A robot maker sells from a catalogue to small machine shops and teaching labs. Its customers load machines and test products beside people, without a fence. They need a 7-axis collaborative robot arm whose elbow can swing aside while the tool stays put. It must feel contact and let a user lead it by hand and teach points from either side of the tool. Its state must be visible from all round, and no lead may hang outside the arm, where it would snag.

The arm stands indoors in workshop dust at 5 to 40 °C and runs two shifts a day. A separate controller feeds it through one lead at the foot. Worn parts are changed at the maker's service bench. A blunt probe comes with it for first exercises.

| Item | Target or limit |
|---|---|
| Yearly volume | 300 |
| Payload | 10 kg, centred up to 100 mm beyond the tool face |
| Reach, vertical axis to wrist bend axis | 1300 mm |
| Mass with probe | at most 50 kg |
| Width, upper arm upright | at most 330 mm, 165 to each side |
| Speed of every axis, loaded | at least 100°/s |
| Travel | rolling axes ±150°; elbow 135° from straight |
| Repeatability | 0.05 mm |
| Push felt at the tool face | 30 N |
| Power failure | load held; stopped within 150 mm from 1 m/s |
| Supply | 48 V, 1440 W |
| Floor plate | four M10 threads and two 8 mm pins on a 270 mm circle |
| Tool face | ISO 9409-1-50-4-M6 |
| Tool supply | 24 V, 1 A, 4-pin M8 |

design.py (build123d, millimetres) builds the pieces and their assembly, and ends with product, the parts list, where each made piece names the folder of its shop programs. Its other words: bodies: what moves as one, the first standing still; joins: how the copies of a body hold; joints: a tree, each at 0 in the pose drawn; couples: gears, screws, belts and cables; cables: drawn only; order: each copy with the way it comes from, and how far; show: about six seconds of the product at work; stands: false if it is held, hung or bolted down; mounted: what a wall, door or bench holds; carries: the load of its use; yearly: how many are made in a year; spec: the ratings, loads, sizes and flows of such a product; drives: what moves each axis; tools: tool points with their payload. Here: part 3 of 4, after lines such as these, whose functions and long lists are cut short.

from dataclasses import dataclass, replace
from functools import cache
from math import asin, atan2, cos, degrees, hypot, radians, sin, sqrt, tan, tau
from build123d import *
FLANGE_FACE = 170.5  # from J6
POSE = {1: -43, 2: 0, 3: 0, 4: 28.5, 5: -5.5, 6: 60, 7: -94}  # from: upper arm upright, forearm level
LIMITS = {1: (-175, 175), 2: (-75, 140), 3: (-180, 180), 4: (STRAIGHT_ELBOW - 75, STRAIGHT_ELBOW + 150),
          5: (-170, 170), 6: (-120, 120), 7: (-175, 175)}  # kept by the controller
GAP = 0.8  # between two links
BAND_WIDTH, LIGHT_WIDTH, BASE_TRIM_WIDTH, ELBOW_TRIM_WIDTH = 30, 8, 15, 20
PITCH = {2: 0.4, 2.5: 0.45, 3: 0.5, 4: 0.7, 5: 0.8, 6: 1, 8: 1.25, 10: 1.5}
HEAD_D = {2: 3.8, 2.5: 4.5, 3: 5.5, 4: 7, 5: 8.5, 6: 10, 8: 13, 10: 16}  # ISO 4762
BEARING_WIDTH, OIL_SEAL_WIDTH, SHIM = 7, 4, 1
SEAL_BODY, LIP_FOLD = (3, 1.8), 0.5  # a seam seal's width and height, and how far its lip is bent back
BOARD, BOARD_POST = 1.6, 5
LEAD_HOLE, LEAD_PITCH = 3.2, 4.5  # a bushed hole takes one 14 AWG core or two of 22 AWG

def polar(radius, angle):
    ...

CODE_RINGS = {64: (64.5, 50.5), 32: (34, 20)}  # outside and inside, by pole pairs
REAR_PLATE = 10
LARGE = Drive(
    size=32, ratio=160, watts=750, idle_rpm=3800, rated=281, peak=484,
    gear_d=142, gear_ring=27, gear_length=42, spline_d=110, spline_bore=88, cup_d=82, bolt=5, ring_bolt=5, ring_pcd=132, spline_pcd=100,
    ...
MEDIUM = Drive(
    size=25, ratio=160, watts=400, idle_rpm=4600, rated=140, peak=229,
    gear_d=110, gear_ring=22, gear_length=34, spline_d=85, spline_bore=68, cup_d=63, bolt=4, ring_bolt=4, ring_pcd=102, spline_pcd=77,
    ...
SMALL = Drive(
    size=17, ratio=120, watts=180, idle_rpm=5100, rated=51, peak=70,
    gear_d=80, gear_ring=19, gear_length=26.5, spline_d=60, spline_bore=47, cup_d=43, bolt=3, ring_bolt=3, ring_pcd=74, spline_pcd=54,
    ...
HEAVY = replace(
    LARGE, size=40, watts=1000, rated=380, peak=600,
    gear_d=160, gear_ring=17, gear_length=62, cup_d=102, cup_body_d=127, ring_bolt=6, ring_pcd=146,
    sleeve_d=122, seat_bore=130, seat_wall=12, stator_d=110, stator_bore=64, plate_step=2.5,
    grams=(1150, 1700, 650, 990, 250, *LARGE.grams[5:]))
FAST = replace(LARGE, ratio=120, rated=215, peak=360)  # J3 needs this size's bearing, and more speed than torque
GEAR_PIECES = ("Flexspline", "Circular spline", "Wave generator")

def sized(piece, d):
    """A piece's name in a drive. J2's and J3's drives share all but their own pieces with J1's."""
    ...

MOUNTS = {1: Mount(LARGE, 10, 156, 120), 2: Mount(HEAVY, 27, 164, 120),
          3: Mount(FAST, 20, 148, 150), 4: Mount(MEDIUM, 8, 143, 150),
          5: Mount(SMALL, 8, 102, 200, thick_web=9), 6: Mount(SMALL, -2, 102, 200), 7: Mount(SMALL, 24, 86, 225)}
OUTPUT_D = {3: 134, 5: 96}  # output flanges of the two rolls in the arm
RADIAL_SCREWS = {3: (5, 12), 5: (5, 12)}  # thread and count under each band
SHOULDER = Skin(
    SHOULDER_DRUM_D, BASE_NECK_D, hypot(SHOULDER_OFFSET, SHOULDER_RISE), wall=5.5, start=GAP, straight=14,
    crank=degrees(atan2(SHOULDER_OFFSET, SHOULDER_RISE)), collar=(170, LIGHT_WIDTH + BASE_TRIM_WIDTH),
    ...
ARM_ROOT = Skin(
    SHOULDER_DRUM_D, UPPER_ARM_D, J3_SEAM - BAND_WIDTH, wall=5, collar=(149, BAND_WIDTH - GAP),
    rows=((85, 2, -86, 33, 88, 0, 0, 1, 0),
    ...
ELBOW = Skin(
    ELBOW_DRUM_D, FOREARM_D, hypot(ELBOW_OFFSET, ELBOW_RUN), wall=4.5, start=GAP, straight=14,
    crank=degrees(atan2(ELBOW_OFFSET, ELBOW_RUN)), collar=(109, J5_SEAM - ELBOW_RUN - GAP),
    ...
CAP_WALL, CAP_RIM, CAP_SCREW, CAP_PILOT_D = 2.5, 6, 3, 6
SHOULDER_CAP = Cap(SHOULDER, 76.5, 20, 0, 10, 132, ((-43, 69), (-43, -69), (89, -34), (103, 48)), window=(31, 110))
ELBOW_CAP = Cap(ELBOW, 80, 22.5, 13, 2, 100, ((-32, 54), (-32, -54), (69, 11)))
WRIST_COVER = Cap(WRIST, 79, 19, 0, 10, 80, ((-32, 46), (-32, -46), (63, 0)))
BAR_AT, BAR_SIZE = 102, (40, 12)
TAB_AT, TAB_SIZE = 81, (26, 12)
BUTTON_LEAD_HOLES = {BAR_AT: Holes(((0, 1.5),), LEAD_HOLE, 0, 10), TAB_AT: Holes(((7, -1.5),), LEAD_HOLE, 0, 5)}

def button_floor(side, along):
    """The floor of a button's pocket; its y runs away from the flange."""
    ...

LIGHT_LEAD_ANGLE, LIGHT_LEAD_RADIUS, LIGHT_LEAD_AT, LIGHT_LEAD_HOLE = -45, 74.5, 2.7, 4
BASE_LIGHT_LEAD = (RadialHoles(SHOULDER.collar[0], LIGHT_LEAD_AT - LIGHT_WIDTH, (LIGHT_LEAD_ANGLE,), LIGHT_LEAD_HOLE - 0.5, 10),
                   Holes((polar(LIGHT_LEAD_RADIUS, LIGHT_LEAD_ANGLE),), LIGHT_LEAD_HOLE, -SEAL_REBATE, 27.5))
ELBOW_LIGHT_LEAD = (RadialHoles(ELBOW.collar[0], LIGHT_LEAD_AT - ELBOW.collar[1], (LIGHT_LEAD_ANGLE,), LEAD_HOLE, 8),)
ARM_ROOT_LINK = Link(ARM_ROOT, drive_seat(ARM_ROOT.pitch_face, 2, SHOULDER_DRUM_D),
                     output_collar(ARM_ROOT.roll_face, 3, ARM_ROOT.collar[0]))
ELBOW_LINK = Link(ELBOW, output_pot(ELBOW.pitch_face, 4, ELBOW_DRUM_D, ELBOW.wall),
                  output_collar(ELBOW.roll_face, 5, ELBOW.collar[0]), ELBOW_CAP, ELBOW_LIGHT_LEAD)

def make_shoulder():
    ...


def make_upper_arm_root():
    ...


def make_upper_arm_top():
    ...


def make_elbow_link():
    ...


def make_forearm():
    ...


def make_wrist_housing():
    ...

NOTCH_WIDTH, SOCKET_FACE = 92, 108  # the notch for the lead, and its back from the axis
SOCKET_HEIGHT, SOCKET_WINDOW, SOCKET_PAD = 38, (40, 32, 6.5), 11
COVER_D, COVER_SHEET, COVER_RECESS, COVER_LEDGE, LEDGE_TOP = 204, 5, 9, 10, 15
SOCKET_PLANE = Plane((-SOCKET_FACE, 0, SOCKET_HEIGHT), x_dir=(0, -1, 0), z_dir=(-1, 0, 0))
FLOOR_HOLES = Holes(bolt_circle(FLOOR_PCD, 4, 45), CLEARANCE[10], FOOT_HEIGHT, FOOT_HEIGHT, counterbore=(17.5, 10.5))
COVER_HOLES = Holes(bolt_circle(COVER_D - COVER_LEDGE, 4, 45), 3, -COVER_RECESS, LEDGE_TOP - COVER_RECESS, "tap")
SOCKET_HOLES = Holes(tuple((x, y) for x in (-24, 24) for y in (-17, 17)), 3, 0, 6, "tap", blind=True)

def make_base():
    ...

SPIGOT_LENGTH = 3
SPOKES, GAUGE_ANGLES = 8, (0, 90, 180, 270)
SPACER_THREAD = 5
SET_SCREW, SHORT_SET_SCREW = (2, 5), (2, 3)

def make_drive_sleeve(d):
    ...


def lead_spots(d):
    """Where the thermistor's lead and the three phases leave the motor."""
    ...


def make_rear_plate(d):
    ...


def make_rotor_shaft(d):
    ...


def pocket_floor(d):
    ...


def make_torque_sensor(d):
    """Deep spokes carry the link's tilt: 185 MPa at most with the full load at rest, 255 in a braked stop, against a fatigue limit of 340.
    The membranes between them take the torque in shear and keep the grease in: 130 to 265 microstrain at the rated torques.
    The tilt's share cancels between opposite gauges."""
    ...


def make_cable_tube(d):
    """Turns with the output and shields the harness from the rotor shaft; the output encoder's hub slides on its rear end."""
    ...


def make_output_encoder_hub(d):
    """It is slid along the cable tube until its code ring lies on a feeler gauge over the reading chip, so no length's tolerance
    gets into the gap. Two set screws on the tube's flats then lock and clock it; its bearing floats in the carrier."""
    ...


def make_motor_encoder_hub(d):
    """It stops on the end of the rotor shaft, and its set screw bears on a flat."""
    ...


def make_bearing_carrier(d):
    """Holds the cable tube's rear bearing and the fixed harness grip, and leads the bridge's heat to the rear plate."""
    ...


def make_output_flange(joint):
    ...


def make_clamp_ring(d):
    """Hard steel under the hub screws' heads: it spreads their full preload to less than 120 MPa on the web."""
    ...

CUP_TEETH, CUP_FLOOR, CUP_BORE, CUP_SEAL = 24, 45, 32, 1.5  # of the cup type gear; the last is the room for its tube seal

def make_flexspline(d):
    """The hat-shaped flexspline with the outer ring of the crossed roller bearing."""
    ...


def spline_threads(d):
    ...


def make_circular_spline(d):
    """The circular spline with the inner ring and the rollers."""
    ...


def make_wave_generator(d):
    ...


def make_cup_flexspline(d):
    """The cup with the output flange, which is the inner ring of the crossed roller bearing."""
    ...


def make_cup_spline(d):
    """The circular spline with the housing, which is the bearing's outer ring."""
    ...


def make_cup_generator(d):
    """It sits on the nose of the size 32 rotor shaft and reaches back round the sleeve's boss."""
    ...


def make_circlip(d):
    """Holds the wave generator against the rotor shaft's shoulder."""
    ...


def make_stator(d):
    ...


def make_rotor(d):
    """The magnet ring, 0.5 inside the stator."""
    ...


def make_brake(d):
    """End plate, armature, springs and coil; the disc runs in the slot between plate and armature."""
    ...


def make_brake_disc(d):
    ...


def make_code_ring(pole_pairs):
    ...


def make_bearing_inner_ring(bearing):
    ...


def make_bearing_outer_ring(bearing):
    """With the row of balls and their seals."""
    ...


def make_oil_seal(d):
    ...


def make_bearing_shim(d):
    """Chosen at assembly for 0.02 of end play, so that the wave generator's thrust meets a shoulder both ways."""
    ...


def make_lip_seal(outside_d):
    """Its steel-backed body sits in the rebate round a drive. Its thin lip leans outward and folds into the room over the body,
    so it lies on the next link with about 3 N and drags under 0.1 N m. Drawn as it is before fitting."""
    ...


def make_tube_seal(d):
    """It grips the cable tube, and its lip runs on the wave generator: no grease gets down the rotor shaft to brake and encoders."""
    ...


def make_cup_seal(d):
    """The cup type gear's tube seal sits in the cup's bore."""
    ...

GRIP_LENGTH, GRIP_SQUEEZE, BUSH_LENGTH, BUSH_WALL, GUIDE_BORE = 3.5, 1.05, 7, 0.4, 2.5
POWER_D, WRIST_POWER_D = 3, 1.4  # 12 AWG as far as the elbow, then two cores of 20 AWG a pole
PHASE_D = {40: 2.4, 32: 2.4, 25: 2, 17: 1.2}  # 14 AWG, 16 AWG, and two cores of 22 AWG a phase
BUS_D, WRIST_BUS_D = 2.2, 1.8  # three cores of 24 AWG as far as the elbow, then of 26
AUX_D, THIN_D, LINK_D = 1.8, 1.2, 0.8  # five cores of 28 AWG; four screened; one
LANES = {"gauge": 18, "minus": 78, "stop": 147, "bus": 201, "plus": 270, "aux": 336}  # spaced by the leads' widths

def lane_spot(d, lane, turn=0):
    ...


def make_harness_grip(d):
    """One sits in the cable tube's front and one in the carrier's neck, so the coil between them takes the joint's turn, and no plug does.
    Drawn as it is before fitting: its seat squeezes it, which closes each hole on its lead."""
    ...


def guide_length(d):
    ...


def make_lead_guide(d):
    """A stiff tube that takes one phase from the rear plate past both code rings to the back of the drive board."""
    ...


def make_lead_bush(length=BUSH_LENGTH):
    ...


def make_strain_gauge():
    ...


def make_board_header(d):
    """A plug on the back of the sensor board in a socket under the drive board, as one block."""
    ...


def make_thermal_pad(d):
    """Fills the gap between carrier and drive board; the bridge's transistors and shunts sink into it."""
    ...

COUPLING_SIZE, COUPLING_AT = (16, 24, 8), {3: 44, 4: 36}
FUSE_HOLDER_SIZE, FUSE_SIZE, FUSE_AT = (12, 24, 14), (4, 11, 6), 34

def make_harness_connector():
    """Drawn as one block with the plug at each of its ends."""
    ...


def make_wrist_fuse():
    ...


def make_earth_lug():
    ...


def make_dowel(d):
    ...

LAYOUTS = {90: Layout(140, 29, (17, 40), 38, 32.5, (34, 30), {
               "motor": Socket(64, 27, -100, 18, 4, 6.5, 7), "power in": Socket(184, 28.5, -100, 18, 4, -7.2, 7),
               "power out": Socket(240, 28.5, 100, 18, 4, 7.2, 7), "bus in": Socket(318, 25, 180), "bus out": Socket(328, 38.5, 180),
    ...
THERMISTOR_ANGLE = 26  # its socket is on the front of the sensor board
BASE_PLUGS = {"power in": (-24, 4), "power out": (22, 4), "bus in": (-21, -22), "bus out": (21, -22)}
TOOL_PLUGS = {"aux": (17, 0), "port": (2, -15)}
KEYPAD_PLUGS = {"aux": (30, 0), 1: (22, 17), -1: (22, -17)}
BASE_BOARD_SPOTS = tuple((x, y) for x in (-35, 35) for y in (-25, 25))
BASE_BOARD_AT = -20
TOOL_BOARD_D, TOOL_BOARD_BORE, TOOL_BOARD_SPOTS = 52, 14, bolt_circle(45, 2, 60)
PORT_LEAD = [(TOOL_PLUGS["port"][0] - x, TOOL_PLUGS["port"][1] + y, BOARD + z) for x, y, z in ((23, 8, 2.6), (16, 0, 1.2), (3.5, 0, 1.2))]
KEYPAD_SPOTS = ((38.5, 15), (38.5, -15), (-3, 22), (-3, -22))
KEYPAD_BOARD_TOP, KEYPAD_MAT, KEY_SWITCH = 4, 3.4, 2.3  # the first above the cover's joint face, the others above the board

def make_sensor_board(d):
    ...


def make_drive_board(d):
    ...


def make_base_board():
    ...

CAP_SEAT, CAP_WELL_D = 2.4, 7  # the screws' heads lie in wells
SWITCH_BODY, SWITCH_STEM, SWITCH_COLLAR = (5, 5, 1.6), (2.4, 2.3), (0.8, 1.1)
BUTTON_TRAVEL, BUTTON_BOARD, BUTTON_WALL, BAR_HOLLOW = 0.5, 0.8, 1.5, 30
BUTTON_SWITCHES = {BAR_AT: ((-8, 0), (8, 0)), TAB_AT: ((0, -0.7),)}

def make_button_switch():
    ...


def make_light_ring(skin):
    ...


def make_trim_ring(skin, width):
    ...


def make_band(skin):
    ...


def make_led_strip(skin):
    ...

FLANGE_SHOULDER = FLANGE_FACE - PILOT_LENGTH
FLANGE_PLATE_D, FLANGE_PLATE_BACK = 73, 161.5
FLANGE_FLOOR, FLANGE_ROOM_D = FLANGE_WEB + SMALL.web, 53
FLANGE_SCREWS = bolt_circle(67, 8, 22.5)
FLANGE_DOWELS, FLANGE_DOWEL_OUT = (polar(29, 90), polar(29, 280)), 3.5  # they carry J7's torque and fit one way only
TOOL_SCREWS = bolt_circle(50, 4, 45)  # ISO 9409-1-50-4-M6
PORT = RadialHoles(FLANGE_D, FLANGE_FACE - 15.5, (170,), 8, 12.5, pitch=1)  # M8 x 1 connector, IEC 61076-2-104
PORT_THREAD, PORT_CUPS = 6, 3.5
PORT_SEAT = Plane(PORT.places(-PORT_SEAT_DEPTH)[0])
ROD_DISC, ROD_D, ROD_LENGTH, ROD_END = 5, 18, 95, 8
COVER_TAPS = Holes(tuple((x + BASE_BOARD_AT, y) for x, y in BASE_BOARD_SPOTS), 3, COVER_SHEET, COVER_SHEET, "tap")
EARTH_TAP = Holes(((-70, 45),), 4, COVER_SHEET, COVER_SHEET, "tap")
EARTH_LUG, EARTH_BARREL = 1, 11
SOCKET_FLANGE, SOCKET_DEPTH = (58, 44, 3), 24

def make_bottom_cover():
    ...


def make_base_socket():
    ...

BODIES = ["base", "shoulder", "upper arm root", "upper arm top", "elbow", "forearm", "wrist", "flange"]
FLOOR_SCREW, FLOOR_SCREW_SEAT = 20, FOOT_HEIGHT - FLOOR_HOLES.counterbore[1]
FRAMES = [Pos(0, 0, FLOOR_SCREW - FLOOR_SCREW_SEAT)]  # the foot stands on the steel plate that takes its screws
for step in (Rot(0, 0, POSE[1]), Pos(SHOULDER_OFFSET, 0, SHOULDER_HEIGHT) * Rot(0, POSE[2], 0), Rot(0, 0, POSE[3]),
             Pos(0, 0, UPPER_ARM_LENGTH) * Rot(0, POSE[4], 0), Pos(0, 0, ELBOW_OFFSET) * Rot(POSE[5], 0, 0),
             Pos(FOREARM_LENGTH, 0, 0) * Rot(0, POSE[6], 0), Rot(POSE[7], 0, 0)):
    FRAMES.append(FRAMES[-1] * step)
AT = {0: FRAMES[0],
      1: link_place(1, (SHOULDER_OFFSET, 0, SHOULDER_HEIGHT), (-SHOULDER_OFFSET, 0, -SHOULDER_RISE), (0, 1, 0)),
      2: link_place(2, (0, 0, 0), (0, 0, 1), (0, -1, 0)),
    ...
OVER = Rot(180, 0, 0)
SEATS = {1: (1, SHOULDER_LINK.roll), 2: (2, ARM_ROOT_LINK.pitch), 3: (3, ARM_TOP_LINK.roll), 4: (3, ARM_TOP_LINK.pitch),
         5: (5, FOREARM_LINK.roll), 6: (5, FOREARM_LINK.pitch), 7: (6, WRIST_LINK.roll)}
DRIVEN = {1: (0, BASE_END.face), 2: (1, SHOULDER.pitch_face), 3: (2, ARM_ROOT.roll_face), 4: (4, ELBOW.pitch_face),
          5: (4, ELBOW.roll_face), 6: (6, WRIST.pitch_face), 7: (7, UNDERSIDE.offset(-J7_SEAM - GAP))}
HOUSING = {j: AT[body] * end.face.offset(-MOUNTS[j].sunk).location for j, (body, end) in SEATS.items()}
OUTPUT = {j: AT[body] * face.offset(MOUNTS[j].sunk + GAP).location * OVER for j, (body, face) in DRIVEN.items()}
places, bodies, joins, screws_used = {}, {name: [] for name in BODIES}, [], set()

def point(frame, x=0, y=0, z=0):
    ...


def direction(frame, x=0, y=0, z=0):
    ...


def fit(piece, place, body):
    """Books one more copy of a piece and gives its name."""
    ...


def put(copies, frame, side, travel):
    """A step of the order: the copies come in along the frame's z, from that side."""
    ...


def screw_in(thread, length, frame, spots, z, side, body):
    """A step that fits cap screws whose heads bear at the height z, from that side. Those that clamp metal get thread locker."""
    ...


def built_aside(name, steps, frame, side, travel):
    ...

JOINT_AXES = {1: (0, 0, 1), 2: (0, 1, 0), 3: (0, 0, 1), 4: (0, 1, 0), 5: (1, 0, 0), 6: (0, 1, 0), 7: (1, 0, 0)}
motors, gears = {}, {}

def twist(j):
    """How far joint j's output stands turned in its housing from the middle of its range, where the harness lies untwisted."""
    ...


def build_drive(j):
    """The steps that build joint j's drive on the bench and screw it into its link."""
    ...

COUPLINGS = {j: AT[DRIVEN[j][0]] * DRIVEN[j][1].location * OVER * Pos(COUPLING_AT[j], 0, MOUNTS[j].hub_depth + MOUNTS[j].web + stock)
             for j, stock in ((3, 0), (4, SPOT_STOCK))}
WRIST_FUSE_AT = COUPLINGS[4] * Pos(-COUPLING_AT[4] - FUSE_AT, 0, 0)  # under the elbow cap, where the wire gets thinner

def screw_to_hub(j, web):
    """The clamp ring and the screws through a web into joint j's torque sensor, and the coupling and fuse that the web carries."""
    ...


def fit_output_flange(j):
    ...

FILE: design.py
def close_roll(j, link, band):
    """Radial screws through the collar into the output flange, and the band that is stretched over them."""
    body, thread = DRIVEN[j][0], RADIAL_SCREWS[j][0]
    seats = [AT[body] * link.roll.face.location * place for place in link.roll.radial.places(-0.4)]
    steps = [put(fit(f"Countersunk screw M{thread}", seat, body), seat, 1, 20) for seat in seats]
    band = fit(band, AT[body] * link.roll.face.offset(GAP - BAND_WIDTH).location, body)
    joins.append([band, castings[body], "press"])  # it holds by its own stretch
    return steps + [{"put": [band], "in_place": "opened"}]  # a closed ring, stretched over the next link and slid home


def fit_light(name, skin, body, light_at, trim_at):
    frame = AT[body] * skin.skin_end.location
    strip = fit(f"{name} LED strip", frame * Pos(0, 0, light_at + 0.2), body)
    light = fit(f"{name} light ring", frame * Pos(0, 0, light_at), body)
    trim = fit(f"{name} trim ring", frame * Pos(0, 0, trim_at), body)
    joins.extend([copy, castings[body], "glue"] for copy in (strip, light, trim))
    return [put(copy, frame, 1, 65) for copy in ((trim, strip, light) if light_at else (strip, light, trim))]


def bush_elbow():
    hole = AT[4] * ELBOW.roll_face.location * ELBOW_LIGHT_LEAD[0].places()[0]
    bush = fit("Lead bush", hole * Pos(0, 0, -BUSH_LENGTH - 0.1), 4)
    joins.append([bush, castings[4], "press"])
    return put(bush, hole, 1, 15)


def close_cap(name, cap, body):
    """Its screws go in dry and hold by a nylon patch on their threads, since liquid locker cracks the cap's PC-ABS."""
    frame = AT[body] * cap.face.location
    gasket, shell = fit(name.split()[0] + " gasket", frame, body), fit(name, frame, body)
    steps = [put(shell, frame, 1, 20)]
    if cap is WRIST_COVER:
        low = KEYPAD_BOARD_TOP - BOARD
        steps = built_aside("wrist cover", [{"put": [shell]}, put(fit("Keypad", frame, body), frame, -1, 45),
                                            put(fit("Keypad board", frame * Pos(0, 0, low), body), frame, -1, 15),
                                            put([fit("Keypad screw", frame * Pos(x, y, low) * OVER, body) for x, y in KEYPAD_SPOTS], frame, -1, 12)],
                            frame, 1, 20)
    return [put(gasket, frame, 1, 10), *steps, screw_in(CAP_SCREW, 8, frame, cap.screws, CAP_SEAT, 1, body)]


button_slides = []


def fit_buttons():
    steps = []
    for side in (1, -1):
        for name, along in (("Long button", BAR_AT), ("Short button", TAB_AT)):
            frame = AT[6] * button_floor(side, along).location
            board, button = fit(name + " board", frame, 6), fit(name, frame, 6)
            bush = fit("Lead bush", frame * BUTTON_LEAD_HOLES[along].places(-BUSH_LENGTH)[0], 6)
            joins.extend([[board, castings[6], "glue"], [button, castings[6], "glue"], [bush, castings[6], "press"]])
            label, soldering = f"{'left' if side > 0 else 'right'} {name.lower()}", [{"put": [board]}]
            for body, (x, y) in zip((label, label + " 2"), BUTTON_SWITCHES[along]):
                seat = frame * Pos(x, y, BUTTON_BOARD)
                switch, stem = fit("Button switch", seat, 6), fit("Switch stem", seat, body)
                joins.append([switch, board, "solder"])
                button_slides.append({"name": body, "type": "slide", "on": BODIES[6], "moves": body, "at": point(seat, z=SWITCH_COLLAR[1]),
                                      "axis": direction(frame, z=-1), "range": [0, BUTTON_TRAVEL]})  # the switch's own spring returns it
                soldering.append(put([switch, stem], frame, 1, 15))
            steps += [put(bush, frame, 1, 22), *built_aside(label + " board", soldering, frame, 1, 15), put(button, frame, 1, 15)]
    return steps


COVER_AT = AT[0] * Pos(0, 0, COVER_RECESS - COVER_SHEET)
BASE_BOARD_PLACE = AT[0] * Pos(BASE_BOARD_AT, 0, COVER_RECESS + BOARD_POST)
TOOL_BOARD_PLACE = AT[7] * Pos(0, 0, FLANGE_FLOOR + BOARD_POST)
PORT_PLACE = AT[7] * PORT_SEAT.location


def close_base():
    floor, socket = AT[0], AT[0] * SOCKET_PLANE.location
    cover = [{"put": [fit("Bottom cover", COVER_AT, 0)]},
             put([fit(f"Standoff M3x{BOARD_POST}", floor * Pos(x, y, COVER_RECESS), 0) for x, y in COVER_TAPS.spots], floor, 1, 10),
             put(fit("Base board", BASE_BOARD_PLACE, 0), floor, 1, 10), screw_in(3, 5, BASE_BOARD_PLACE, BASE_BOARD_SPOTS, BOARD, 1, 0),
             put(fit("Earth lug", floor * Pos(*EARTH_TAP.spots[0], COVER_RECESS), 0), floor, 1, 10),
             screw_in(4, 6, floor, EARTH_TAP.spots, COVER_RECESS + EARTH_LUG, 1, 0)]
    return [put(fit("Base socket", socket, 0), socket, 1, 60), screw_in(3, 8, socket, SOCKET_HOLES.spots, SOCKET_FLANGE[2], 1, 0),
            *built_aside("bottom cover", cover, floor, -1, 50), screw_in(3, 10, COVER_AT, COVER_HOLES.spots, 0, -1, 0)]


floor_screws = []


def bolt_down(x, y):
    """A floor screw comes in sideways, under the shoulder."""
    screw = screw_in(10, FLOOR_SCREW, AT[0], [(x, y)], FLOOR_SCREW_SEAT, 1, 0)["put"]
    floor_screws.extend(screw)
    return {"put": screw, "path": [[0, 0, 50], [round(x), round(y), 0]]}


def fit_flange():
    frame, housing = AT[7], fit("Flange housing", AT[7], 7)
    dowels = [fit(f"Dowel {SMALL.size}", frame * Pos(x, y, FLANGE_PLATE_BACK + FLANGE_DOWEL_OUT - SMALL.dowel_length), 7) for x, y in FLANGE_DOWELS]
    joins.extend([dowel, housing, "press"] for dowel in dowels)
    return [*built_aside("flange housing", [{"put": [housing]}, put(dowels, frame, 1, 10)], frame, 1, 25),
            *screw_to_hub(7, housing), put(fit("Tool port", PORT_PLACE, 7), PORT_PLACE, 1, 15),
            put([fit(f"Standoff M2.5x{BOARD_POST}", frame * Pos(x, y, FLANGE_FLOOR), 7) for x, y in TOOL_BOARD_SPOTS], frame, 1, 20),
            put(fit("Tool board", TOOL_BOARD_PLACE, 7), frame, 1, 15), screw_in(2.5, 5, TOOL_BOARD_PLACE, TOOL_BOARD_SPOTS, BOARD, 1, 7),
            put(fit("Tool flange", frame, 7), frame, 1, 10), screw_in(2.5, 8, frame, FLANGE_SCREWS, FLANGE_SHOULDER, 1, 7)]


castings = [fit(name, AT[body], body) for body, name in
            enumerate(("Base", "Shoulder", "Upper arm root", "Upper arm top", "Elbow link", "Forearm", "Wrist housing"))]

# Each drive is wired on the bench and goes in with its length of harness; that is plugged just before its joint or cover
# is closed. The steps name only the pieces
order = [
    {"group": "base and shoulder", "steps": [
        {"put": [castings[1]]}, *fit_light("Base", SHOULDER, 1, BASE_TRIM_WIDTH, 0), *build_drive(1),
        put(castings[0], OUTPUT[1], 1, 70), *screw_to_hub(1, castings[0]), *close_base()]},
    {"put": ["@base and shoulder"]},
    *(bolt_down(*spot) for spot in FLOOR_HOLES.spots),
    *built_aside("upper arm root", [{"put": [castings[2]]}, *build_drive(2)], HOUSING[2], -1, 60), *screw_to_hub(2, castings[1]),
    *built_aside("upper arm top", [{"put": [castings[3]]}, *build_drive(3), *fit_output_flange(3), *build_drive(4)], HOUSING[3], -1, 60),
    *close_roll(3, ARM_ROOT_LINK, "Upper arm band"),
    *built_aside("elbow", [{"put": [castings[4]]}, bush_elbow(), *fit_light("Elbow", ELBOW, 4, 0, LIGHT_WIDTH)], HOUSING[4], 1, 60),
    *screw_to_hub(4, castings[4]),
    *built_aside("forearm", [{"put": [castings[5]]}, *build_drive(5), *fit_output_flange(5), *build_drive(6)], HOUSING[5], -1, 50),
    *close_roll(5, ELBOW_LINK, "Forearm band"),
    *built_aside("wrist", [{"put": [castings[6]]}, *fit_buttons(), *build_drive(7), *fit_flange()], HOUSING[6], 1, 55),
    *screw_to_hub(6, castings[6]),
    *close_cap("Shoulder cap", SHOULDER_CAP, 1), *close_cap("Elbow cap", ELBOW_CAP, 4), *close_cap("Wrist cover", WRIST_COVER, 6),
    put(fit("Rod tool", AT[7], 7), AT[7], 1, 15), screw_in(6, 12, AT[7], TOOL_SCREWS, FLANGE_FACE + ROD_DISC, 1, 7)]

# ------------------------------------------------------------------ harness
RED, DARK, MOTOR, SIGNAL = "red rubber", "black rubber", "orange rubber", "blue rubber"
# By lane: colour, socket, the side of that socket, and the place in the bundle.
TRUNK = {"plus": (RED, "power", 1, 0), "minus": (DARK, "power", -1, 3), "bus": ("grey rubber", "bus", 1, 5.6), "stop": ("yellow rubber", "bus", -1, 7.8)}
LOOP = {40: 26, 32: 26, 25: 24, 17: 20}  # the leads turn toward the cable tube at corners so high over a drive board
LEAD_RUNS = {90: {"power": 15, "motor": 6.5, "bus": 8},
             64: {"power": 11, "motor": 9, "bus": 8, "brake": 3, "aux": 4, "gauge": 4}}  # straight out of a flat plug
# Between its grips the leads lie side by side in a heat-set coil, which opens and closes as the joint turns. All are fine-stranded
# ETFE robot leads, rated for 360 degrees of torsion a metre; at the ends of their ranges J1 to J7 give them 170, 100, 230, 285, 355, 245, 280.
COIL_TURNS = {1: 5, 2: 6, 3: 5, 4: 3.5, 5: 6, 6: 6, 7: 6.5}
COIL_RUN_IN = ((0, 0.15), (30, 0.4), (80, 0.65))  # corners next to a grip: their angle, and their distance from it in bores
# Corners in each link. The detours are the slack that lets a cover, link or drive be held off while it is plugged.
RUNS = {0: [(65, 30, 45), (55, -35, 45)], 1: [(100, 45, 5), (45, 85, 0)], 2: [(72, 113, 12), (105, 70, -55), (150, 30, 55), (185, -10, -45)],
        3: [(190, 15, 42), (165, 75, 30), (215, 55, -35), (160, 15, -40), (125, 60, 30), (70, 90, 10)], 4: [(90, 62, -10), (160, 10, -20)],
        5: [(225, -60, 30), (205, 0, 20), (235, -30, -35), (180, -30, -28), (150, 10, 15), (115, 22, 0), (50, 62, 2)]}
COUPLING_PINS = {"plus": -6, "minus": -3, "bus": 0.5, "stop": 3.5, "aux": 6}


def corner(body, frame, *at):
    return BODIES[body], Vector(point(frame, *at))


def laid(d, finish, *corners):
    """A cable from corner to corner, each corner rounded as widely as its neighbours allow."""
    legs = [b - a for (_, a), (_, b) in zip(corners, corners[1:])]
    ways = [leg.normalized() for leg in legs]
    reach = [0, *(tan(radians(a.get_angle(b)) / 2) for a, b in zip(ways, ways[1:])), 0]
    radii = [leg.length / max(reach[k] + reach[k + 1], 0.01) for k, leg in enumerate(legs)]
    stations = [(*corners[0], ways[0])]
    for k, (body, at) in enumerate(corners[1:-1], 1):
        before, after, radius = ways[k - 1], ways[k], min(radii[k - 1], radii[k])
        stations.append((body, at - before * radius * reach[k], before))
        if reach[k] > 0.5:
            stations.append((body, at + (after - before).normalized() * radius * (hypot(1, reach[k]) - 1), (before + after).normalized()))
        stations.append((body, at + after * radius * reach[k], after))
    stations.append((*corners[-1], ways[-1]))
    stations = [s for s, following in zip(stations, stations[1:]) if (following[1] - s[1]).length > 0.4] + stations[-1:]
    return {"d": d, "finish": finish, "through": [[body, [round(v, 3) for v in at], [round(v, 5) for v in way]] for body, at, way in stations]}


def twin(*corners, d=LINK_D, finishes=(RED, DARK)):
    """Two wires side by side, which take each bend together."""
    legs = [(b - a).normalized() for (_, a), (_, b) in zip(corners, corners[1:])]
    bends = [Vector(), *(a.cross(b) for a, b in zip(legs, legs[1:])), Vector()]
    aside, asides = next(bend for bend in bends if bend.length > 0.1), []
    for bend in bends:
        if bend.length > 0.1:
            aside = bend if bend.dot(aside) > 0 else -bend
        asides.append(aside.normalized() * d / 2)
    return [laid(d, finish, *((body, at + aside * way) for (body, at), aside in zip(corners, asides))) for finish, way in zip(finishes, (1, -1))]


def over_board(j, x, y, height):
    """Over joint j's drive board, in the board's own coordinates."""
    return corner(SEATS[j][0], HOUSING[j], x, -y, MOUNTS[j].drive.drive_board - BOARD - height)


def out_of_socket(j, name, pin=0, loop=False):
    """From a plug, the way that its leads leave it; pin counts in pitches from its middle. With loop they go on upward, to turn back."""
    size = MOUNTS[j].drive.board_d
    socket = LAYOUTS[size].sockets[name]
    middle = Vector(polar(socket.radius, socket.angle))
    if socket.facing is None:
        return [over_board(j, middle.X, middle.Y, height) for height in (0, 10)]
    way, run = socket.angle + socket.facing, LEAD_RUNS[size][name.split()[0]]
    pins, mouth, ahead = (middle + Vector(polar(out, way)) + Vector(polar(pin * socket.pitch, way + 90))
                          for out in (-socket.behind, socket.reach, socket.reach + run))
    stations = [(pins, 0)] * bool(socket.behind) + [(mouth, 0), (ahead, 0.8 * run)] + [(ahead, 2.4 * run)] * loop
    return [over_board(j, at.X, at.Y, socket.height + rise) for at, rise in stations]


def coil(j, lane):
    """Corners through the rear grip, the coil and the front grip, whose gauge lane lies at the sensor's groove.
    Unwound to the end of the joint's range, the coil just fills the tube; wound tighter, it gets slimmer."""
    d, (x, y, _), (low, high) = MOUNTS[j].drive, direction(HOUSING[j].inverse() * OUTPUT[j], x=1), LIMITS[j]
    at_rest = degrees(atan2(y, x)) - twist(j) + d.groove_angle + LANES["gauge"]
    at_rest += 360 * round(COIL_TURNS[j] - at_rest / 360)
    sweep, length = at_rest + twist(j), d.grip_back - d.neck_front
    radius = (d.tube_bore - (AUX_D if d is SMALL else POWER_D)) / 2 * (at_rest - (high - low) / 2) / sweep
    straight, slanted, (start, rise) = ((angle, bores * d.tube_bore) for angle, bores in COIL_RUN_IN)
    run_in = [(d.tube_bore / 4, 0, -GRIP_LENGTH), (d.tube_bore / 4, *straight), (0.8 * radius, *slanted)]
    steps = round((sweep - 2 * start) / 60)
    stride = (sweep - 2 * start) / steps
    spots = [*run_in, *((radius / cos(radians(stride / 2)), start + stride * k, rise + (length - 2 * rise) * k / steps) for k in range(steps + 1)),
             *((r, sweep - angle, length - z) for r, angle, z in run_in[::-1])]
    return [corner((DRIVEN if z > length / 2 else SEATS)[j][0], HOUSING[j], *polar(r, angle - LANES[lane]), d.neck_front + z) for r, angle, z in spots]


def down_tube(j, lane, ahead):
    """From over the drive board, through both grips and the cable tube, to so far ahead of the sensor's spigot."""
    d, (x, y) = MOUNTS[j].drive, lane_spot(MOUNTS[j].drive, lane)
    front = lane_spot(d, lane, d.groove_angle + LANES["gauge"])
    return [over_board(j, x, -y, LOOP[d.size]), *coil(j, lane),
            *(corner(DRIVEN[j][0], OUTPUT[j], *front, d.hub_face + SPIGOT_LENGTH + z) for z in (0, ahead))]


def out_of_coupling(j, lane, end):
    """From one end of joint j's coupling, along the web and up from it."""
    x, y, z = COUPLING_PINS[lane], COUPLING_SIZE[1] / 2, COUPLING_SIZE[2] / 2
    return [corner(DRIVEN[j][0], COUPLINGS[j], *at) for at in ((x, end * y, z), (x, end * (y + 14), z), (x, end * (y + 14), z + 24))]


def out_of_fuse(end):
    y, z = FUSE_HOLDER_SIZE[1] / 2, COUPLING_SIZE[2] / 2
    return [corner(4, WRIST_FUSE_AT, *at) for at in ((0, end * y, z), (5, end * (y + 12), z), (12, end * (y + 14), z + 22))]


def drive_leads(j):
    """The three phases, thermistor, brake, the links between the four gauges and their lead."""
    d, still, driven, housing, output = MOUNTS[j].drive, SEATS[j][0], DRIVEN[j][0], HOUSING[j], OUTPUT[j]
    (thermistor, *phases), gauge, groove, leads = lead_spots(d), pocket_floor(d) + 0.3, d.hub_face - 1, []
    for pin, (x, y) in zip((1, 0, -1), phases):
        corners = [corner(still, housing, x, y, d.plate_front + 1), over_board(j, x, -y, -BOARD), over_board(j, x, -y, max(5 * PHASE_D[d.size], 9)),
                   *out_of_socket(j, "motor", pin)[::-1]]
        leads += twin(*corners, d=PHASE_D[d.size], finishes=(MOTOR, MOTOR)) if d is SMALL else [laid(PHASE_D[d.size], MOTOR, *corners)]
    x = d.lead_radius + 2.7  # the brake's two wires pass between the phases' guides, and run outside them
    for finish, y, pin in ((RED, -LEAD_PITCH / 2, 0.5), (DARK, LEAD_PITCH / 2, -0.5)):
        plug_end = [(body, at + Vector(direction(housing, y=-1)) * pin) for body, at in out_of_socket(j, "brake")[::-1]]
        leads.append(laid(LINK_D, finish, corner(still, housing, d.brake_d / 2, y, d.brake_back + 4), corner(still, housing, x, y, d.brake_back),
                          over_board(j, x, -y, 0), over_board(j, x, -y, 9), *plug_end))
    socket = polar(d.board_pcd / 2 - 2, -THERMISTOR_ANGLE)
    return [
        *leads,
        *twin(*(corner(still, housing, *thermistor, z) for z in (d.plate_front + 1, d.plate_back, d.plate_back - 3)),
              *(corner(still, housing, *socket, z) for z in (d.sensor_board + 7, d.sensor_board))),
        *(laid(LINK_D, SIGNAL, *(corner(driven, output, *polar(d.pocket_radius + out, start + a), z) for a, out, z in
                                 ((5, 0, gauge), (16, 1, d.hub_face - 2), (45, 1.5, d.hub_face - 2), (74, 1, d.hub_face - 2), (85, 0, gauge))))
          for start in GAUGE_ANGLES[1:]),
        laid(THIN_D, SIGNAL, *out_of_socket(j, "gauge"), *down_tube(j, "gauge", 0)[:-2],
             *(corner(driven, output, *polar(r, d.groove_angle), groove) for r in (d.tube_bore / 4, d.pocket_radius - 4, d.pocket_radius + 1)),
             corner(driven, output, *polar(d.pocket_radius + 1, 85), gauge))]


def trunk(lane):
    """One lane of the harness, from the base board to the J7 board, from plug to plug."""
    finish, name, side, offset = TRUNK[lane]
    lengths = []

    def length(corners, fused):
        if name == "power" and fused:
            lengths.extend(twin(*corners, d=WRIST_POWER_D, finishes=(finish, finish)))
        else:
            lengths.append(laid(POWER_D if name == "power" else WRIST_BUS_D if fused else BUS_D, finish, *corners))

    for j in MOUNTS:
        if j == 1:
            corners = out_of_base_board(name + " out", side)
        else:
            corners = out_of_socket(j - 1, name + " out", side / 2, loop=name == "bus" and j < 5 or j == 6) + (down_tube(j - 1, lane, 35 if j == 5 else 21) if j in (5, 7) else [])
        if j == 5:
            if lane == "plus":
                length(corners + out_of_fuse(1)[::-1], False)
                corners = out_of_fuse(-1)
            length(corners + out_of_coupling(4, lane, -1)[::-1], False)
            corners = out_of_coupling(4, lane, 1)
        corners += [corner(j - 1, AT[j - 1], x, y, z + offset) for x, y, z in RUNS.get(j - 1, [])]
        if j == 3:
            length(corners + out_of_coupling(3, lane, 1)[::-1], False)
            corners = out_of_coupling(3, lane, -1)
        corners += down_tube(j, lane, 35)[::-1] if j in (1, 2, 3, 5) else []
        length(corners + out_of_socket(j, name + " in", side / 2, loop=(name, j) == ("bus", 4))[::-1], j >= 5)
    return lengths


def out_of_base_board(name, side):
    """The power sockets stand upright; those of the bus lie flat and open toward -y."""
    x, y = BASE_PLUGS[name]
    if name.startswith("power"):
        return [corner(0, BASE_BOARD_PLACE, x, y + 3.6 * side, z) for z in (BOARD, 45 + 3 * side)]
    return [corner(0, BASE_BOARD_PLACE, x + 2 * side, y - run, z) for run, z in ((4, BOARD + 1.2), (16, BOARD + 1.2), (16, 28))]


def base_leads():
    """From the socket to the base board, and its shell to the earth stud."""
    back, leads = SOCKET_DEPTH - SOCKET_FACE, []
    for lane, across, up in (("plus", 8, 8), ("minus", -8, 8), ("bus", 5, 0), ("stop", -5, 0)):
        finish, name, side, _ = TRUNK[lane]
        run = [corner(0, AT[0], back + x, across + y, SOCKET_HEIGHT + up + z) for x, y, z in ((0, 0, 0), (20, 0, 0), (30, -60, 0), (75, -60, 10))]
        leads.append(laid(POWER_D if name == "power" else BUS_D, finish, *run, *out_of_base_board(name + " in", side)[::-1]))
    x, y = EARTH_TAP.spots[0]
    return leads + [laid(2.4, "green rubber", *(corner(0, AT[0], *at) for at in (
        (back, 8, SOCKET_HEIGHT - 8), (x, 12, SOCKET_HEIGHT - 8), (x + 25, 60, SOCKET_HEIGHT), (x + 55, 30, SOCKET_HEIGHT),
        (x, 16, SOCKET_HEIGHT - 14), (x, y - EARTH_BARREL, COVER_RECESS + 2.5))))]


def light_leads():
    """The base's strip hangs on the J1 board, the elbow's, by way of the J4 coupling, on the J5 board."""
    shoulder, elbow = AT[1] * SHOULDER.roll_face.location, AT[4] * ELBOW.roll_face.location
    low, high = BASE_LIGHT_LEAD[0].height, ELBOW_LIGHT_LEAD[0].height
    base_run = ((SHOULDER.collar[0] / 2, low), (LIGHT_LEAD_RADIUS + 4.2, low), (LIGHT_LEAD_RADIUS, low), (LIGHT_LEAD_RADIUS, -35),
                (LIGHT_LEAD_RADIUS, -45), (52, -125))
    return [*twin(*(corner(1, shoulder, *polar(r, LIGHT_LEAD_ANGLE), z) for r, z in base_run), *out_of_socket(1, "aux")[::-1]),
            *twin(*(corner(4, elbow, *polar(r, LIGHT_LEAD_ANGLE), high) for r in (ELBOW.collar[0] / 2, OUTPUT_D[5] / 2, 35)),
                  *out_of_coupling(4, "aux", -1)[::-1]),
            *twin(*out_of_coupling(4, "aux", 1), *down_tube(5, "aux", 25)[::-1], *out_of_socket(5, "aux")[::-1])]


def wrist_leads():
    """Keypad to the J6 board, buttons to the keypad, tool board to the J7 board, port to the tool board."""
    cover, under = AT[6] * WRIST_COVER.face.location, KEYPAD_BOARD_TOP - BOARD - 0.8
    leads = [*twin(*out_of_socket(6, "aux"), *down_tube(6, "aux", 20),
                   *(corner(6, cover, *at) for at in ((-38, 0, 20), (-22, 0, 25), (-22, 4, -7), (15, 4, -7), (*KEYPAD_PLUGS["aux"], under)))),
             laid(AUX_D, SIGNAL, *out_of_socket(7, "aux"), *down_tube(7, "aux", SMALL.web - SPIGOT_LENGTH + BOARD_POST + BOARD + 4.5),
                  corner(7, TOOL_BOARD_PLACE, *TOOL_PLUGS["aux"], BOARD + 1.5)),
             laid(AUX_D, SIGNAL, *(corner(7, PORT_PLACE, 0, 0, -PORT_THREAD - PORT_CUPS - run) for run in (0, 6.5)),
                  *(corner(7, TOOL_BOARD_PLACE, *at) for at in PORT_LEAD))]
    for side in (1, -1):
        for along in (BAR_AT, TAB_AT):
            floor, (x, y) = AT[6] * button_floor(side, along).location, BUTTON_LEAD_HOLES[along].spots[0]
            # The long button's lead passes between the J7 sleeve and its seat.
            inward = ((x, y, -7), (x, y, -9.8), (x, y + 10, -9.8), (x, y + 18, -7.5)) if along == BAR_AT else ((x, y, -6), (x, y, -8.8))
            run = ((x, y, 0), *inward, (x, along - 70, -8), (7 * side, along - 55, -6), (14 * side, along - 25, -12))
            leads += twin(*(corner(6, floor, *at) for at in run),
                          *(corner(6, cover, *at) for at in ((-15, -28 * side, -9), (-15, -14 * side, -5), (*KEYPAD_PLUGS[-side], under))))
    return leads


# Supply: the controller's cabinet is left out; its lead ends at the base socket. It holds the drive rail's contactor and electronic
# breaker, on the arm's side of them the shunt regulator that takes what braking motors give back, and the safety relay.
#   Drive rail, 48 V 30 A, guarded by that breaker: socket, base board, then 12 AWG and XT60 plugs (30 A) from board to board.
#     Under the elbow cap a 10 A fuse guards J5 to J7, which have two 20 AWG cores and two 6.5 A contacts a pole.
#   Logic rail and brake rail, 48 V 1.5 A each, from the controller's 10 A control supply: socket, a self-resetting fuse each, then the
#     yellow cable, on latching 3 A contacts. Its third core is the torque enable line, 48 V while the arm may move.
#   The grey cable holds their return and the CAN FD pair (5 Mbit/s), which ends in 120 ohms in the controller and on J7's sensor board.
#   12 V 0.6 A is made on each drive board, and from it 3.3 V 15 mA for the gauges. The sensor board steps it down to 5 V 0.25 A,
#     and takes its 3.3 V from that.
# At each joint:
#   Motor: the drive board's three-phase bridge (27 A, at which it loses 9 W, and 42 A peak at J1 to J4; 7 A, 10 A peak at J5 to J7), by
#     the orange cores and an MR60 plug (30 A, 60 A peak) or two 6.5 A contacts a phase. At the rated and the peak torque, J2 draws 26.4
#     and 41.7 A, J1 and J3 20 and 33.4 (all 0.12 N m/A), J4 11.6 and 19 (0.10 N m/A), J5 to J7 6.2 and 8.6 (0.09 N m/A).
#   Thermistors: the winding's by a twin lead to the sensor board, the bridge's through the header.
#   Brake: the drive board's low-side switch, behind a gate driver, on the brake rail (0.15 A), by two thin wires.
#   Both encoders: the reading chips sit on the sensor board, which is plugged into the drive board; they need no lead.
#   Torque sensor: four half bridges, opposite ones in parallel, by the screened blue lead through the cable tube to the drive board,
#     and on to the sensor board's 24-bit converter.
# Lights, keypad and buttons: twin leads to the spare sockets of the J1, J5 and J6 boards.
# Tool port: five cores from J7's spare socket to the tool board, which makes 24 V 1 A from the logic rail once a tool is announced.
# The stop button is on the controller's pendant (IEC 60204-1, category 1). The motors first ramp the arm down, in 0.6 s at most and no
#   harder than the brakes would. After 0.8 s the relay's delayed contacts open the drive rail, the brake rail and the enable line, without
#   which the bridges' gate drivers have no supply. No motor can feed the brake rail, so all brakes close, whatever the processors do.
#   To free someone, a hold-to-run switch there feeds the brake rail alone, and the pendant opens one brake at a time.
# Leads of several cores are drawn as one cable; the plugs, and the braided sleeve round the bundle in each link, are left off
cables = [*base_leads(), *(length for lane in TRUNK for length in trunk(lane)), *(lead for j in MOUNTS for lead in drive_leads(j)),
          *light_leads(), *wrist_leads()]

# ------------------------------------------------------------------ the list of pieces
WHITE, GREY, STEEL, BLACK = "#e9e9e6", "#bdbdb8", "steel", "blackened steel"


def made(name, material, finish):
    return {name: {"folder": name.lower().replace(" ", "_"), "material": material, "finish": finish}}


def bought(name, what, finish, material, grams, **more):
    return {name: {"bought": what, "finish": finish, "material": material, "grams": grams, **more}}


def thread(d, start, end, male=False, at=(0, 0), pitch=None):
    return {"male": male, "d": d, "pitch": pitch or PITCH[d], "from": [*at, start], "to": [*at, end]}


pieces = {}
for name in ("Base", "Shoulder", "Upper arm root", "Upper arm top", "Elbow link", "Forearm", "Wrist housing"):
    pieces |= made(name, "aluminium A356", WHITE + " paint")
for name in ("Shoulder cap", "Elbow cap", "Wrist cover"):
    pieces |= made(name, "PC-ABS", WHITE + " plastic") | made(name.split()[0] + " gasket", "foam", "grey rubber")
for name, leds in (("Base", 60), ("Elbow", 36)):
    pieces |= made(f"{name} light ring", "PC", "#77797a plastic") | made(f"{name} trim ring", "ABS", WHITE + " plastic")
    pieces |= bought(f"{name} LED strip", f"flexible LED strip 12 V {leds / 40:g} W, 5 wide, {leds} LEDs", "white plastic", "polyimide", leds / 10)
for name in ("Upper arm band", "Forearm band"):
    pieces |= made(name, "silicone", GREY + " rubber")
for name in ("Long button", "Short button"):
    pieces |= made(name, "silicone", WHITE + " rubber") | made(name + " board", "FR4", "green plastic")
for name in ("Base board", "Keypad board", "Tool board", "Sensor board 90", "Drive board 90", "Sensor board 64", "Drive board 64"):
    pieces |= made(name, "FR4", "green plastic")
for name in ("Flange housing", "Tool flange", "Output flange 32", "Output flange 17"):
    pieces |= made(name, "aluminium 7075-T6", "aluminium" if "Output" in name else "grey anodised aluminium")
pieces |= made("Keypad", "silicone", WHITE + " rubber") | made("Rod tool", "stainless steel 303", STEEL)
pieces |= made("Bottom cover", "aluminium 5052-H32", "aluminium")
for d in (HEAVY, FAST, LARGE, MEDIUM, SMALL):
    gear = f"strain wave reducer, {'cup' if d.cup_body_d else 'hat'} type with crossed roller bearing, size {d.size}, {d.ratio}:1"
    motor = f"frameless servo motor {d.stator_d} x {d.stack}, 48 V {d.watts} W at 3000 rpm, {d.idle_rpm} rpm without load, with thermistor"
    brake = f"spring-applied brake {d.brake_d} x {d.brake_length}, 48 V 7 W, {d.brake_torque} N m"
    for name in ("Drive sleeve", "Rear plate", "Bearing carrier", "Motor encoder hub", "Output encoder hub"):
        pieces |= made(sized(name, d), "aluminium 6061-T6", "aluminium")
    for name in ("Rotor shaft", "Torque sensor"):
        pieces |= made(sized(name, d), "alloy steel 42CrMo4", BLACK)
    pieces |= made(sized("Cable tube", d), "stainless steel 304", STEEL) | made(sized("Clamp ring", d), "wear steel 450 HB", BLACK)
    for name, what, finish, grams in zip((*GEAR_PIECES, "Stator", "Rotor", "Brake", "Brake disc"),
                                         (gear, gear, gear, motor, motor, brake, brake), (STEEL, STEEL, STEEL, "copper", STEEL, BLACK, STEEL), d.grams):
        pieces |= bought(sized(name, d), what, finish, STEEL, grams)
    pieces[sized("Flexspline" if d.cup_body_d else "Circular spline", d)]["threads"] = [
        thread(d.bolt, d.gear_length, d.gear_length - spline_threads(d).depth, at=spot) for spot in spline_threads(d).spots]
    pieces |= bought(f"Tube seal {d.size}", "low-drag axial lip seal for a " + (f"{CUP_BORE} bore" if d.cup_body_d else f"{d.tube_d} shaft"),
                     "black rubber", "rubber FKM", round(d.tube_d / 40, 1))
for d in (LARGE, MEDIUM, SMALL):
    outside, inside = CODE_RINGS[d.pole_pairs]
    pieces |= bought(f"Code ring {d.pole_pairs}", f"magnetic nonius code ring {outside} x {inside}, {d.pole_pairs} and {d.pole_pairs - 1} pole pairs",
                     BLACK, STEEL, round(outside / 8))
    for bearing in (d.bearing, d.tube_bearing):
        for name, share in (("outer", 0.018), ("inner", 0.011)):
            pieces |= bought(f"Bearing {bearing.name} {name} ring", f"ball bearing {bearing.name}-2RS C3 {bearing.bore} x {bearing.outside_d} x {bearing.width}",
                             STEEL, STEEL, round(share * bearing.bore * bearing.ball_d * bearing.width))
    pieces |= bought(f"Circlip {d.size}", f"circlip DIN 471, {d.nose_d} x {d.circlip.thickness}", BLACK, "spring steel", round(d.nose_d / 10), flexible=True)
    pieces |= bought(f"Board header {d.board_d}", f"board-to-board connector 2 x 14, 1.27 pitch, {d.board_gap} high", "black plastic", "PA6", 1)
    pieces |= bought(f"Thermal pad {d.board_d}", f"self-adhesive thermal gap pad, 6 W/mK, for a gap of {d.floor_back - d.drive_board:.1f}",
                     "grey rubber", "silicone", 2 if d is SMALL else 7)
    pieces |= bought(f"Oil seal {d.size}", f"shaft seal {d.journal} x {d.oil_seal_d} x {OIL_SEAL_WIDTH}", "black rubber", "rubber NBR", 4)
    pieces |= bought(f"Lead guide {guide_length(d)}", f"glass-epoxy tube {LEAD_HOLE} x {GUIDE_BORE}, {guide_length(d)} long", "green plastic", "FR4", 0.25)
    pieces |= bought(f"Harness grip {d.size}", f"slit six-hole cable grommet for a {d.tube_bore} bore", "black rubber", "rubber NBR", round(d.tube_bore ** 2 / 300, 1))
    pieces |= bought(f"Bearing shim {d.size}", f"ground shim ring for a {d.bearing_d} bore, from a set of 0.8 to 1.4", STEEL, STEEL, 2)
    pieces[f"Dowel {d.size}"] = {"bought": f"ISO2338 {d.bolt}x{d.dowel_length}"}
    for length in (d.standoff, d.board_gap, BOARD_POST):
        pieces |= bought(f"Standoff M{d.rear_bolt:g}x{length}", f"hexagon spacer, male and female, M{d.rear_bolt:g} x {length}", "brass", "brass",
                         round(0.0065 * HEAD_D[d.rear_bolt] ** 2 * length, 1), threads=[thread(d.rear_bolt, 0, -SPACER_THREAD, True), thread(d.rear_bolt, length, max(0.8, length - 7))])
for mount in MOUNTS.values():
    pieces |= bought(f"Lip seal {mount.seal_d}", f"low-drag axial lip seal {mount.seal_d - 2 * SEAL_BODY[0]} x {mount.seal_d}, steel-backed",
                     "black rubber", "rubber NBR", round(mount.seal_d / 25))
for size, length in screws_used:  # class 12.9 inside the arm
    pieces[f"Screw M{size:g}x{length}"] = {"bought": f"ISO4762 M{size:g}x{length}"}
for name in ("Screw M2.5x8", "Screw M3x8", "Screw M6x12", "Screw M10x20"):  # these show
    pieces[name]["finish"] = "stainless steel"
pieces |= {"Countersunk screw M5": {"bought": "ISO10642 M5x16"},
           "Keypad screw": {"bought": "TAPPING 2.2x6.5"}, "Set screw": {"bought": "ISO4026 M{}x{}".format(*SET_SCREW)},
           "Short set screw": {"bought": "ISO4026 M{}x{}".format(*SHORT_SET_SCREW)}}
pieces |= bought("Strain gauge", "foil shear strain gauge, half bridge, 1000 ohm", "copper", "polyimide", 0.02)
for name, grams in (("Button switch", 0.1), ("Switch stem", 0.02)):
    pieces |= bought(name, "sealed tactile push switch 5 x 5, spring return, 12 V 50 mA", "black plastic", "PA6", grams)
for name, length in (("Lead bush", BUSH_LENGTH), ("Motor lead bush", REAR_PLATE)):
    pieces |= bought(name, f"cable bush for a {LEAD_HOLE} hole, {length} long", "black rubber", "rubber NBR", 0.03)
pieces |= bought("Wrist fuse", "mini blade fuse 10 A 58 V in a wired holder on an adhesive foot", "black plastic", "PA6", 7)
pieces |= bought("Base socket", "panel socket with its gasket, 4 power contacts 48 V 40 A, 8 signal contacts, earthed shell", "black plastic", "zinc", 110)
pieces |= bought("Harness connector", "latching feed-through connector on an adhesive foot, 2 contacts 48 V 30 A, 8 signal contacts",
                 "black plastic", "PA6", 6)
pieces |= bought("Earth lug", "ring terminal M4", "zinc steel", "copper", 1)
pieces |= bought("Tool port", "M8 panel connector with its O-ring and solder cups, male, 4 pins, 30 V 3 A", "nickel", "brass", 6, threads=[thread(PORT.d, 0, -PORT_THREAD, True, pitch=PORT.pitch)])

joints, couples, drives = [], [], []
for j, mount in MOUNTS.items():
    hinge = {"type": "hinge", "at": point(HOUSING[j], z=mount.drive.gear_ring / 2), "axis": direction(FRAMES[j], *JOINT_AXES[j])}
    joints.append({"name": f"J{j}", "on": BODIES[j - 1], "moves": BODIES[j], **hinge, "range": [round(end - POSE[j], 1) for end in LIMITS[j]]})
    joints.append({"name": f"J{j} rotor", "on": BODIES[SEATS[j][0]], "moves": f"J{j} rotor", **hinge})
    # A hat type's flexspline is held, so its rotor makes one turn more than the gear's ratio; a cup type's turns against the rotor.
    ratio = -mount.drive.ratio if mount.drive.cup_body_d else mount.drive.ratio + 1
    couples.append({"follows": f"J{j} rotor", "drive": f"J{j}", "ratio": ratio * (-1 if SEATS[j][0] == j else 1),
                    "between": gears[j], "unit": True})
    drives.append({"joint": f"J{j}", "by": motors[j], "rated": mount.drive.rated, "peak": mount.drive.peak, "speed": mount.speed, "brake": True})

SHOW = [((-2, 8, 0, 8, 5, -14, 0), 0.8),
        ((0, 0, 0, 0, 0, 0, 0), 0.6),
        ((54, 0, 45, -12, 5, 13, 0), 1.3),
        ((56, 6, 45, 0, 1, -2, 180), 1.1),
        ((54, 0, 45, -12, 5, 13, 180), 0.6),
        ((-67, 20, -30, -29, 16, 13, 90), 1.9),
        ((0, 0, 0, 0, 0, 0, 0), 1.1)]


def copies(piece, shape):
    return [place * shape for place in places[piece]]


if __name__ == "__main__":
    assembly = Compound(children=[
        *copies("Base", make_base()),  # Base
        *copies("Shoulder", make_shoulder()),  # Shoulder
        *copies("Upper arm root", make_upper_arm_root()),  # Upper arm root
        *copies("Upper arm top", make_upper_arm_top()),  # Upper arm top
        *copies("Elbow link", make_elbow_link()),  # Elbow link
        *copies("Forearm", make_forearm()),  # Forearm
        *copies("Wrist housing", make_wrist_housing()),  # Wrist housing
        *copies("Base LED strip", make_led_strip(SHOULDER)),  # Base LED strip
        *copies("Base light ring", make_light_ring(SHOULDER)),  # Base light ring
        *copies("Base trim ring", make_trim_ring(SHOULDER, BASE_TRIM_WIDTH)),  # Base trim ring
        *copies("Drive sleeve 32", make_drive_sleeve(LARGE)),  # Drive sleeve 32
        *copies("Stator 32", make_stator(LARGE)),  # Stator 32
        *copies("Rear plate 32", make_rear_plate(LARGE)),  # Rear plate 32
        *copies("Brake 32", make_brake(LARGE)),  # Brake 32
        *copies("Flexspline 32", make_flexspline(LARGE)),  # Flexspline 32
        *copies("Rotor shaft 32", make_rotor_shaft(LARGE)),  # Rotor shaft 32
        *copies("Rotor 32", make_rotor(LARGE)),  # Rotor 32
        *copies("Brake disc 32", make_brake_disc(LARGE)),  # Brake disc 32
        *copies("Wave generator 32", make_wave_generator(LARGE)),  # Wave generator 32
        *copies("Motor encoder hub 32", make_motor_encoder_hub(LARGE)),  # Motor encoder hub 32
        *copies("Circular spline 32", make_circular_spline(LARGE)),  # Circular spline 32
        *copies("Torque sensor 32", make_torque_sensor(LARGE)),  # Torque sensor 32
        *copies("Cable tube 32", make_cable_tube(LARGE)),  # Cable tube 32

        *copies("Output encoder hub 32", make_output_encoder_hub(LARGE)),  # Output encoder hub 32
        *copies("Oil seal 32", make_oil_seal(LARGE)),  # Oil seal 32
        *copies("Bearing shim 32", make_bearing_shim(LARGE)),  # Bearing shim 32
        *copies("Bearing 6807 outer ring", make_bearing_outer_ring(LARGE.bearing)),  # Bearing 6807 outer ring
        *copies("Bearing 6807 inner ring", make_bearing_inner_ring(LARGE.bearing)),  # Bearing 6807 inner ring
        *copies("Strain gauge", make_strain_gauge()),  # Strain gauge
        *copies("Dowel 32", make_dowel(LARGE)),  # Dowel 32
        *copies("Sensor board 90", make_sensor_board(LARGE)),  # Sensor board 90
        *copies("Drive board 90", make_drive_board(LARGE)),  # Drive board 90
        *copies("Lip seal 156", make_lip_seal(156)),  # Lip seal 156
        *copies("Harness grip 32", make_harness_grip(LARGE)),  # Harness grip 32
        *copies("Tube seal 32", make_tube_seal(LARGE)),  # Tube seal 32
        *copies("Bearing carrier 32", make_bearing_carrier(LARGE)),  # Bearing carrier 32
        *copies("Circlip 32", make_circlip(LARGE)),  # Circlip 32
        *copies("Code ring 64", make_code_ring(64)),  # Code ring 64
        *copies("Bearing 6706 outer ring", make_bearing_outer_ring(LARGE.tube_bearing)),  # Bearing 6706 outer ring
        *copies("Bearing 6706 inner ring", make_bearing_inner_ring(LARGE.tube_bearing)),  # Bearing 6706 inner ring
        *copies("Board header 90", make_board_header(LARGE)),  # Board header 90
        *copies("Thermal pad 90", make_thermal_pad(LARGE)),  # Thermal pad 90
        *copies("Lead bush", make_lead_bush()),  # Lead bush
        *copies("Motor lead bush", make_lead_bush(REAR_PLATE)),  # Motor lead bush
        *copies("Bottom cover", make_bottom_cover()),  # Bottom cover
        *copies("Base board", make_base_board()),  # Base board
        *copies("Earth lug", make_earth_lug()),  # Earth lug
        *copies("Base socket", make_base_socket()),  # Base socket
        *copies("Drive sleeve 40", make_drive_sleeve(HEAVY)),  # Drive sleeve 40
        *copies("Stator 40", make_stator(HEAVY)),  # Stator 40
        *copies("Rotor 40", make_rotor(HEAVY)),  # Rotor 40
        *copies("Rear plate 40", make_rear_plate(HEAVY)),  # Rear plate 40
        *copies("Flexspline 40", make_cup_flexspline(HEAVY)),  # Flexspline 40
        *copies("Circular spline 40", make_cup_spline(HEAVY)),  # Circular spline 40
        *copies("Wave generator 40", make_cup_generator(HEAVY)),  # Wave generator 40
        *copies("Cable tube 40", make_cable_tube(HEAVY)),  # Cable tube 40
        *copies("Tube seal 40", make_cup_seal(HEAVY)),  # Tube seal 40
        *copies("Lip seal 164", make_lip_seal(164)),  # Lip seal 164
        *copies("Clamp ring 32", make_clamp_ring(LARGE)),  # Clamp ring 32
        *copies("Clamp ring 25", make_clamp_ring(MEDIUM)),  # Clamp ring 25
        *copies("Clamp ring 17", make_clamp_ring(SMALL)),  # Clamp ring 17
        *copies("Lead guide 48", make_lead_guide(LARGE)),  # Lead guide 48
        *copies("Lead guide 38", make_lead_guide(SMALL)),  # Lead guide 38
        *copies("Drive sleeve 25", make_drive_sleeve(MEDIUM)),  # Drive sleeve 25
        *copies("Stator 25", make_stator(MEDIUM)),  # Stator 25
        *copies("Rear plate 25", make_rear_plate(MEDIUM)),  # Rear plate 25
        *copies("Brake 25", make_brake(MEDIUM)),  # Brake 25
        *copies("Flexspline 25", make_flexspline(MEDIUM)),  # Flexspline 25
        *copies("Rotor shaft 25", make_rotor_shaft(MEDIUM)),  # Rotor shaft 25
        *copies("Rotor 25", make_rotor(MEDIUM)),  # Rotor 25
        *copies("Brake disc 25", make_brake_disc(MEDIUM)),  # Brake disc 25
        *copies("Wave generator 25", make_wave_generator(MEDIUM)),  # Wave generator 25
        *copies("Motor encoder hub 25", make_motor_encoder_hub(MEDIUM)),  # Motor encoder hub 25
        *copies("Circular spline 25", make_circular_spline(MEDIUM)),  # Circular spline 25
        *copies("Torque sensor 25", make_torque_sensor(MEDIUM)),  # Torque sensor 25
        *copies("Cable tube 25", make_cable_tube(MEDIUM)),  # Cable tube 25
        *copies("Output encoder hub 25", make_output_encoder_hub(MEDIUM)),  # Output encoder hub 25
        *copies("Oil seal 25", make_oil_seal(MEDIUM)),  # Oil seal 25
        *copies("Bearing shim 25", make_bearing_shim(MEDIUM)),  # Bearing shim 25
        *copies("Bearing 6806 outer ring", make_bearing_outer_ring(MEDIUM.bearing)),  # Bearing 6806 outer ring
        *copies("Bearing 6806 inner ring", make_bearing_inner_ring(MEDIUM.bearing)),  # Bearing 6806 inner ring
        *copies("Dowel 25", make_dowel(MEDIUM)),  # Dowel 25
        *copies("Lip seal 143", make_lip_seal(143)),  # Lip seal 143
        *copies("Harness grip 25", make_harness_grip(MEDIUM)),  # Harness grip 25
        *copies("Tube seal 25", make_tube_seal(MEDIUM)),  # Tube seal 25
        *copies("Bearing carrier 25", make_bearing_carrier(MEDIUM)),  # Bearing carrier 25
        *copies("Circlip 25", make_circlip(MEDIUM)),  # Circlip 25
        *copies("Output flange 32", make_output_flange(3)),  # Output flange 32
        *copies("Lip seal 148", make_lip_seal(148)),  # Lip seal 148
        *copies("Flexspline 32 fast", make_flexspline(FAST)),  # Flexspline 32 fast
        *copies("Circular spline 32 fast", make_circular_spline(FAST)),  # Circular spline 32 fast
        *copies("Wave generator 32 fast", make_wave_generator(FAST)),  # Wave generator 32 fast
        *copies("Harness connector", make_harness_connector()),  # Harness connector
        *copies("Upper arm band", make_band(ARM_ROOT)),  # Upper arm band
        *copies("Wrist fuse", make_wrist_fuse()),  # Wrist fuse
        *copies("Elbow LED strip", make_led_strip(ELBOW)),  # Elbow LED strip
        *copies("Elbow light ring", make_light_ring(ELBOW)),  # Elbow light ring
        *copies("Elbow trim ring", make_trim_ring(ELBOW, ELBOW_TRIM_WIDTH)),  # Elbow trim ring
        *copies("Drive sleeve 17", make_drive_sleeve(SMALL)),  # Drive sleeve 17
        *copies("Stator 17", make_stator(SMALL)),  # Stator 17
        *copies("Rear plate 17", make_rear_plate(SMALL)),  # Rear plate 17
        *copies("Brake 17", make_brake(SMALL)),  # Brake 17
        *copies("Flexspline 17", make_flexspline(SMALL)),  # Flexspline 17
        *copies("Rotor shaft 17", make_rotor_shaft(SMALL)),  # Rotor shaft 17
        *copies("Rotor 17", make_rotor(SMALL)),  # Rotor 17
        *copies("Brake disc 17", make_brake_disc(SMALL)),  # Brake disc 17
        *copies("Wave generator 17", make_wave_generator(SMALL)),  # Wave generator 17
        *copies("Motor encoder hub 17", make_motor_encoder_hub(SMALL)),  # Motor encoder hub 17
        *copies("Circular spline 17", make_circular_spline(SMALL)),  # Circular spline 17
        *copies("Torque sensor 17", make_torque_sensor(SMALL)),  # Torque sensor 17
        *copies("Cable tube 17", make_cable_tube(SMALL)),  # Cable tube 17
        *copies("Output encoder hub 17", make_output_encoder_hub(SMALL)),  # Output encoder hub 17
        *copies("Oil seal 17", make_oil_seal(SMALL)),  # Oil seal 17
        *copies("Bearing shim 17", make_bearing_shim(SMALL)),  # Bearing shim 17
        *copies("Bearing 6804 outer ring", make_bearing_outer_ring(SMALL.bearing)),  # Bearing 6804 outer ring
        *copies("Bearing 6804 inner ring", make_bearing_inner_ring(SMALL.bearing)),  # Bearing 6804 inner ring
        *copies("Dowel 17", make_dowel(SMALL)),  # Dowel 17
        *copies("Sensor board 64", make_sensor_board(SMALL)),  # Sensor board 64
        *copies("Drive board 64", make_drive_board(SMALL)),  # Drive board 64
        *copies("Lip seal 102", make_lip_seal(102)),  # Lip seal 102
        *copies("Harness grip 17", make_harness_grip(SMALL)),  # Harness grip 17
        *copies("Tube seal 17", make_tube_seal(SMALL)),  # Tube seal 17
        *copies("Bearing carrier 17", make_bearing_carrier(SMALL)),  # Bearing carrier 17
        *copies("Circlip 17", make_circlip(SMALL)),  # Circlip 17
        *copies("Code ring 32", make_code_ring(32)),  # Code ring 32
        *copies("Bearing 6703 outer ring", make_bearing_outer_ring(SMALL.tube_bearing)),  # Bearing 6703 outer ring
        *copies("Bearing 6703 inner ring", make_bearing_inner_ring(SMALL.tube_bearing)),  # Bearing 6703 inner ring
        *copies("Board header 64", make_board_header(SMALL)),  # Board header 64
        *copies("Thermal pad 64", make_thermal_pad(SMALL)),  # Thermal pad 64
        *copies("Output flange 17", make_output_flange(5)),  # Output flange 17
        *copies("Forearm band", make_band(ELBOW)),  # Forearm band
        *copies("Button switch", make_button_switch()),  # Button switch
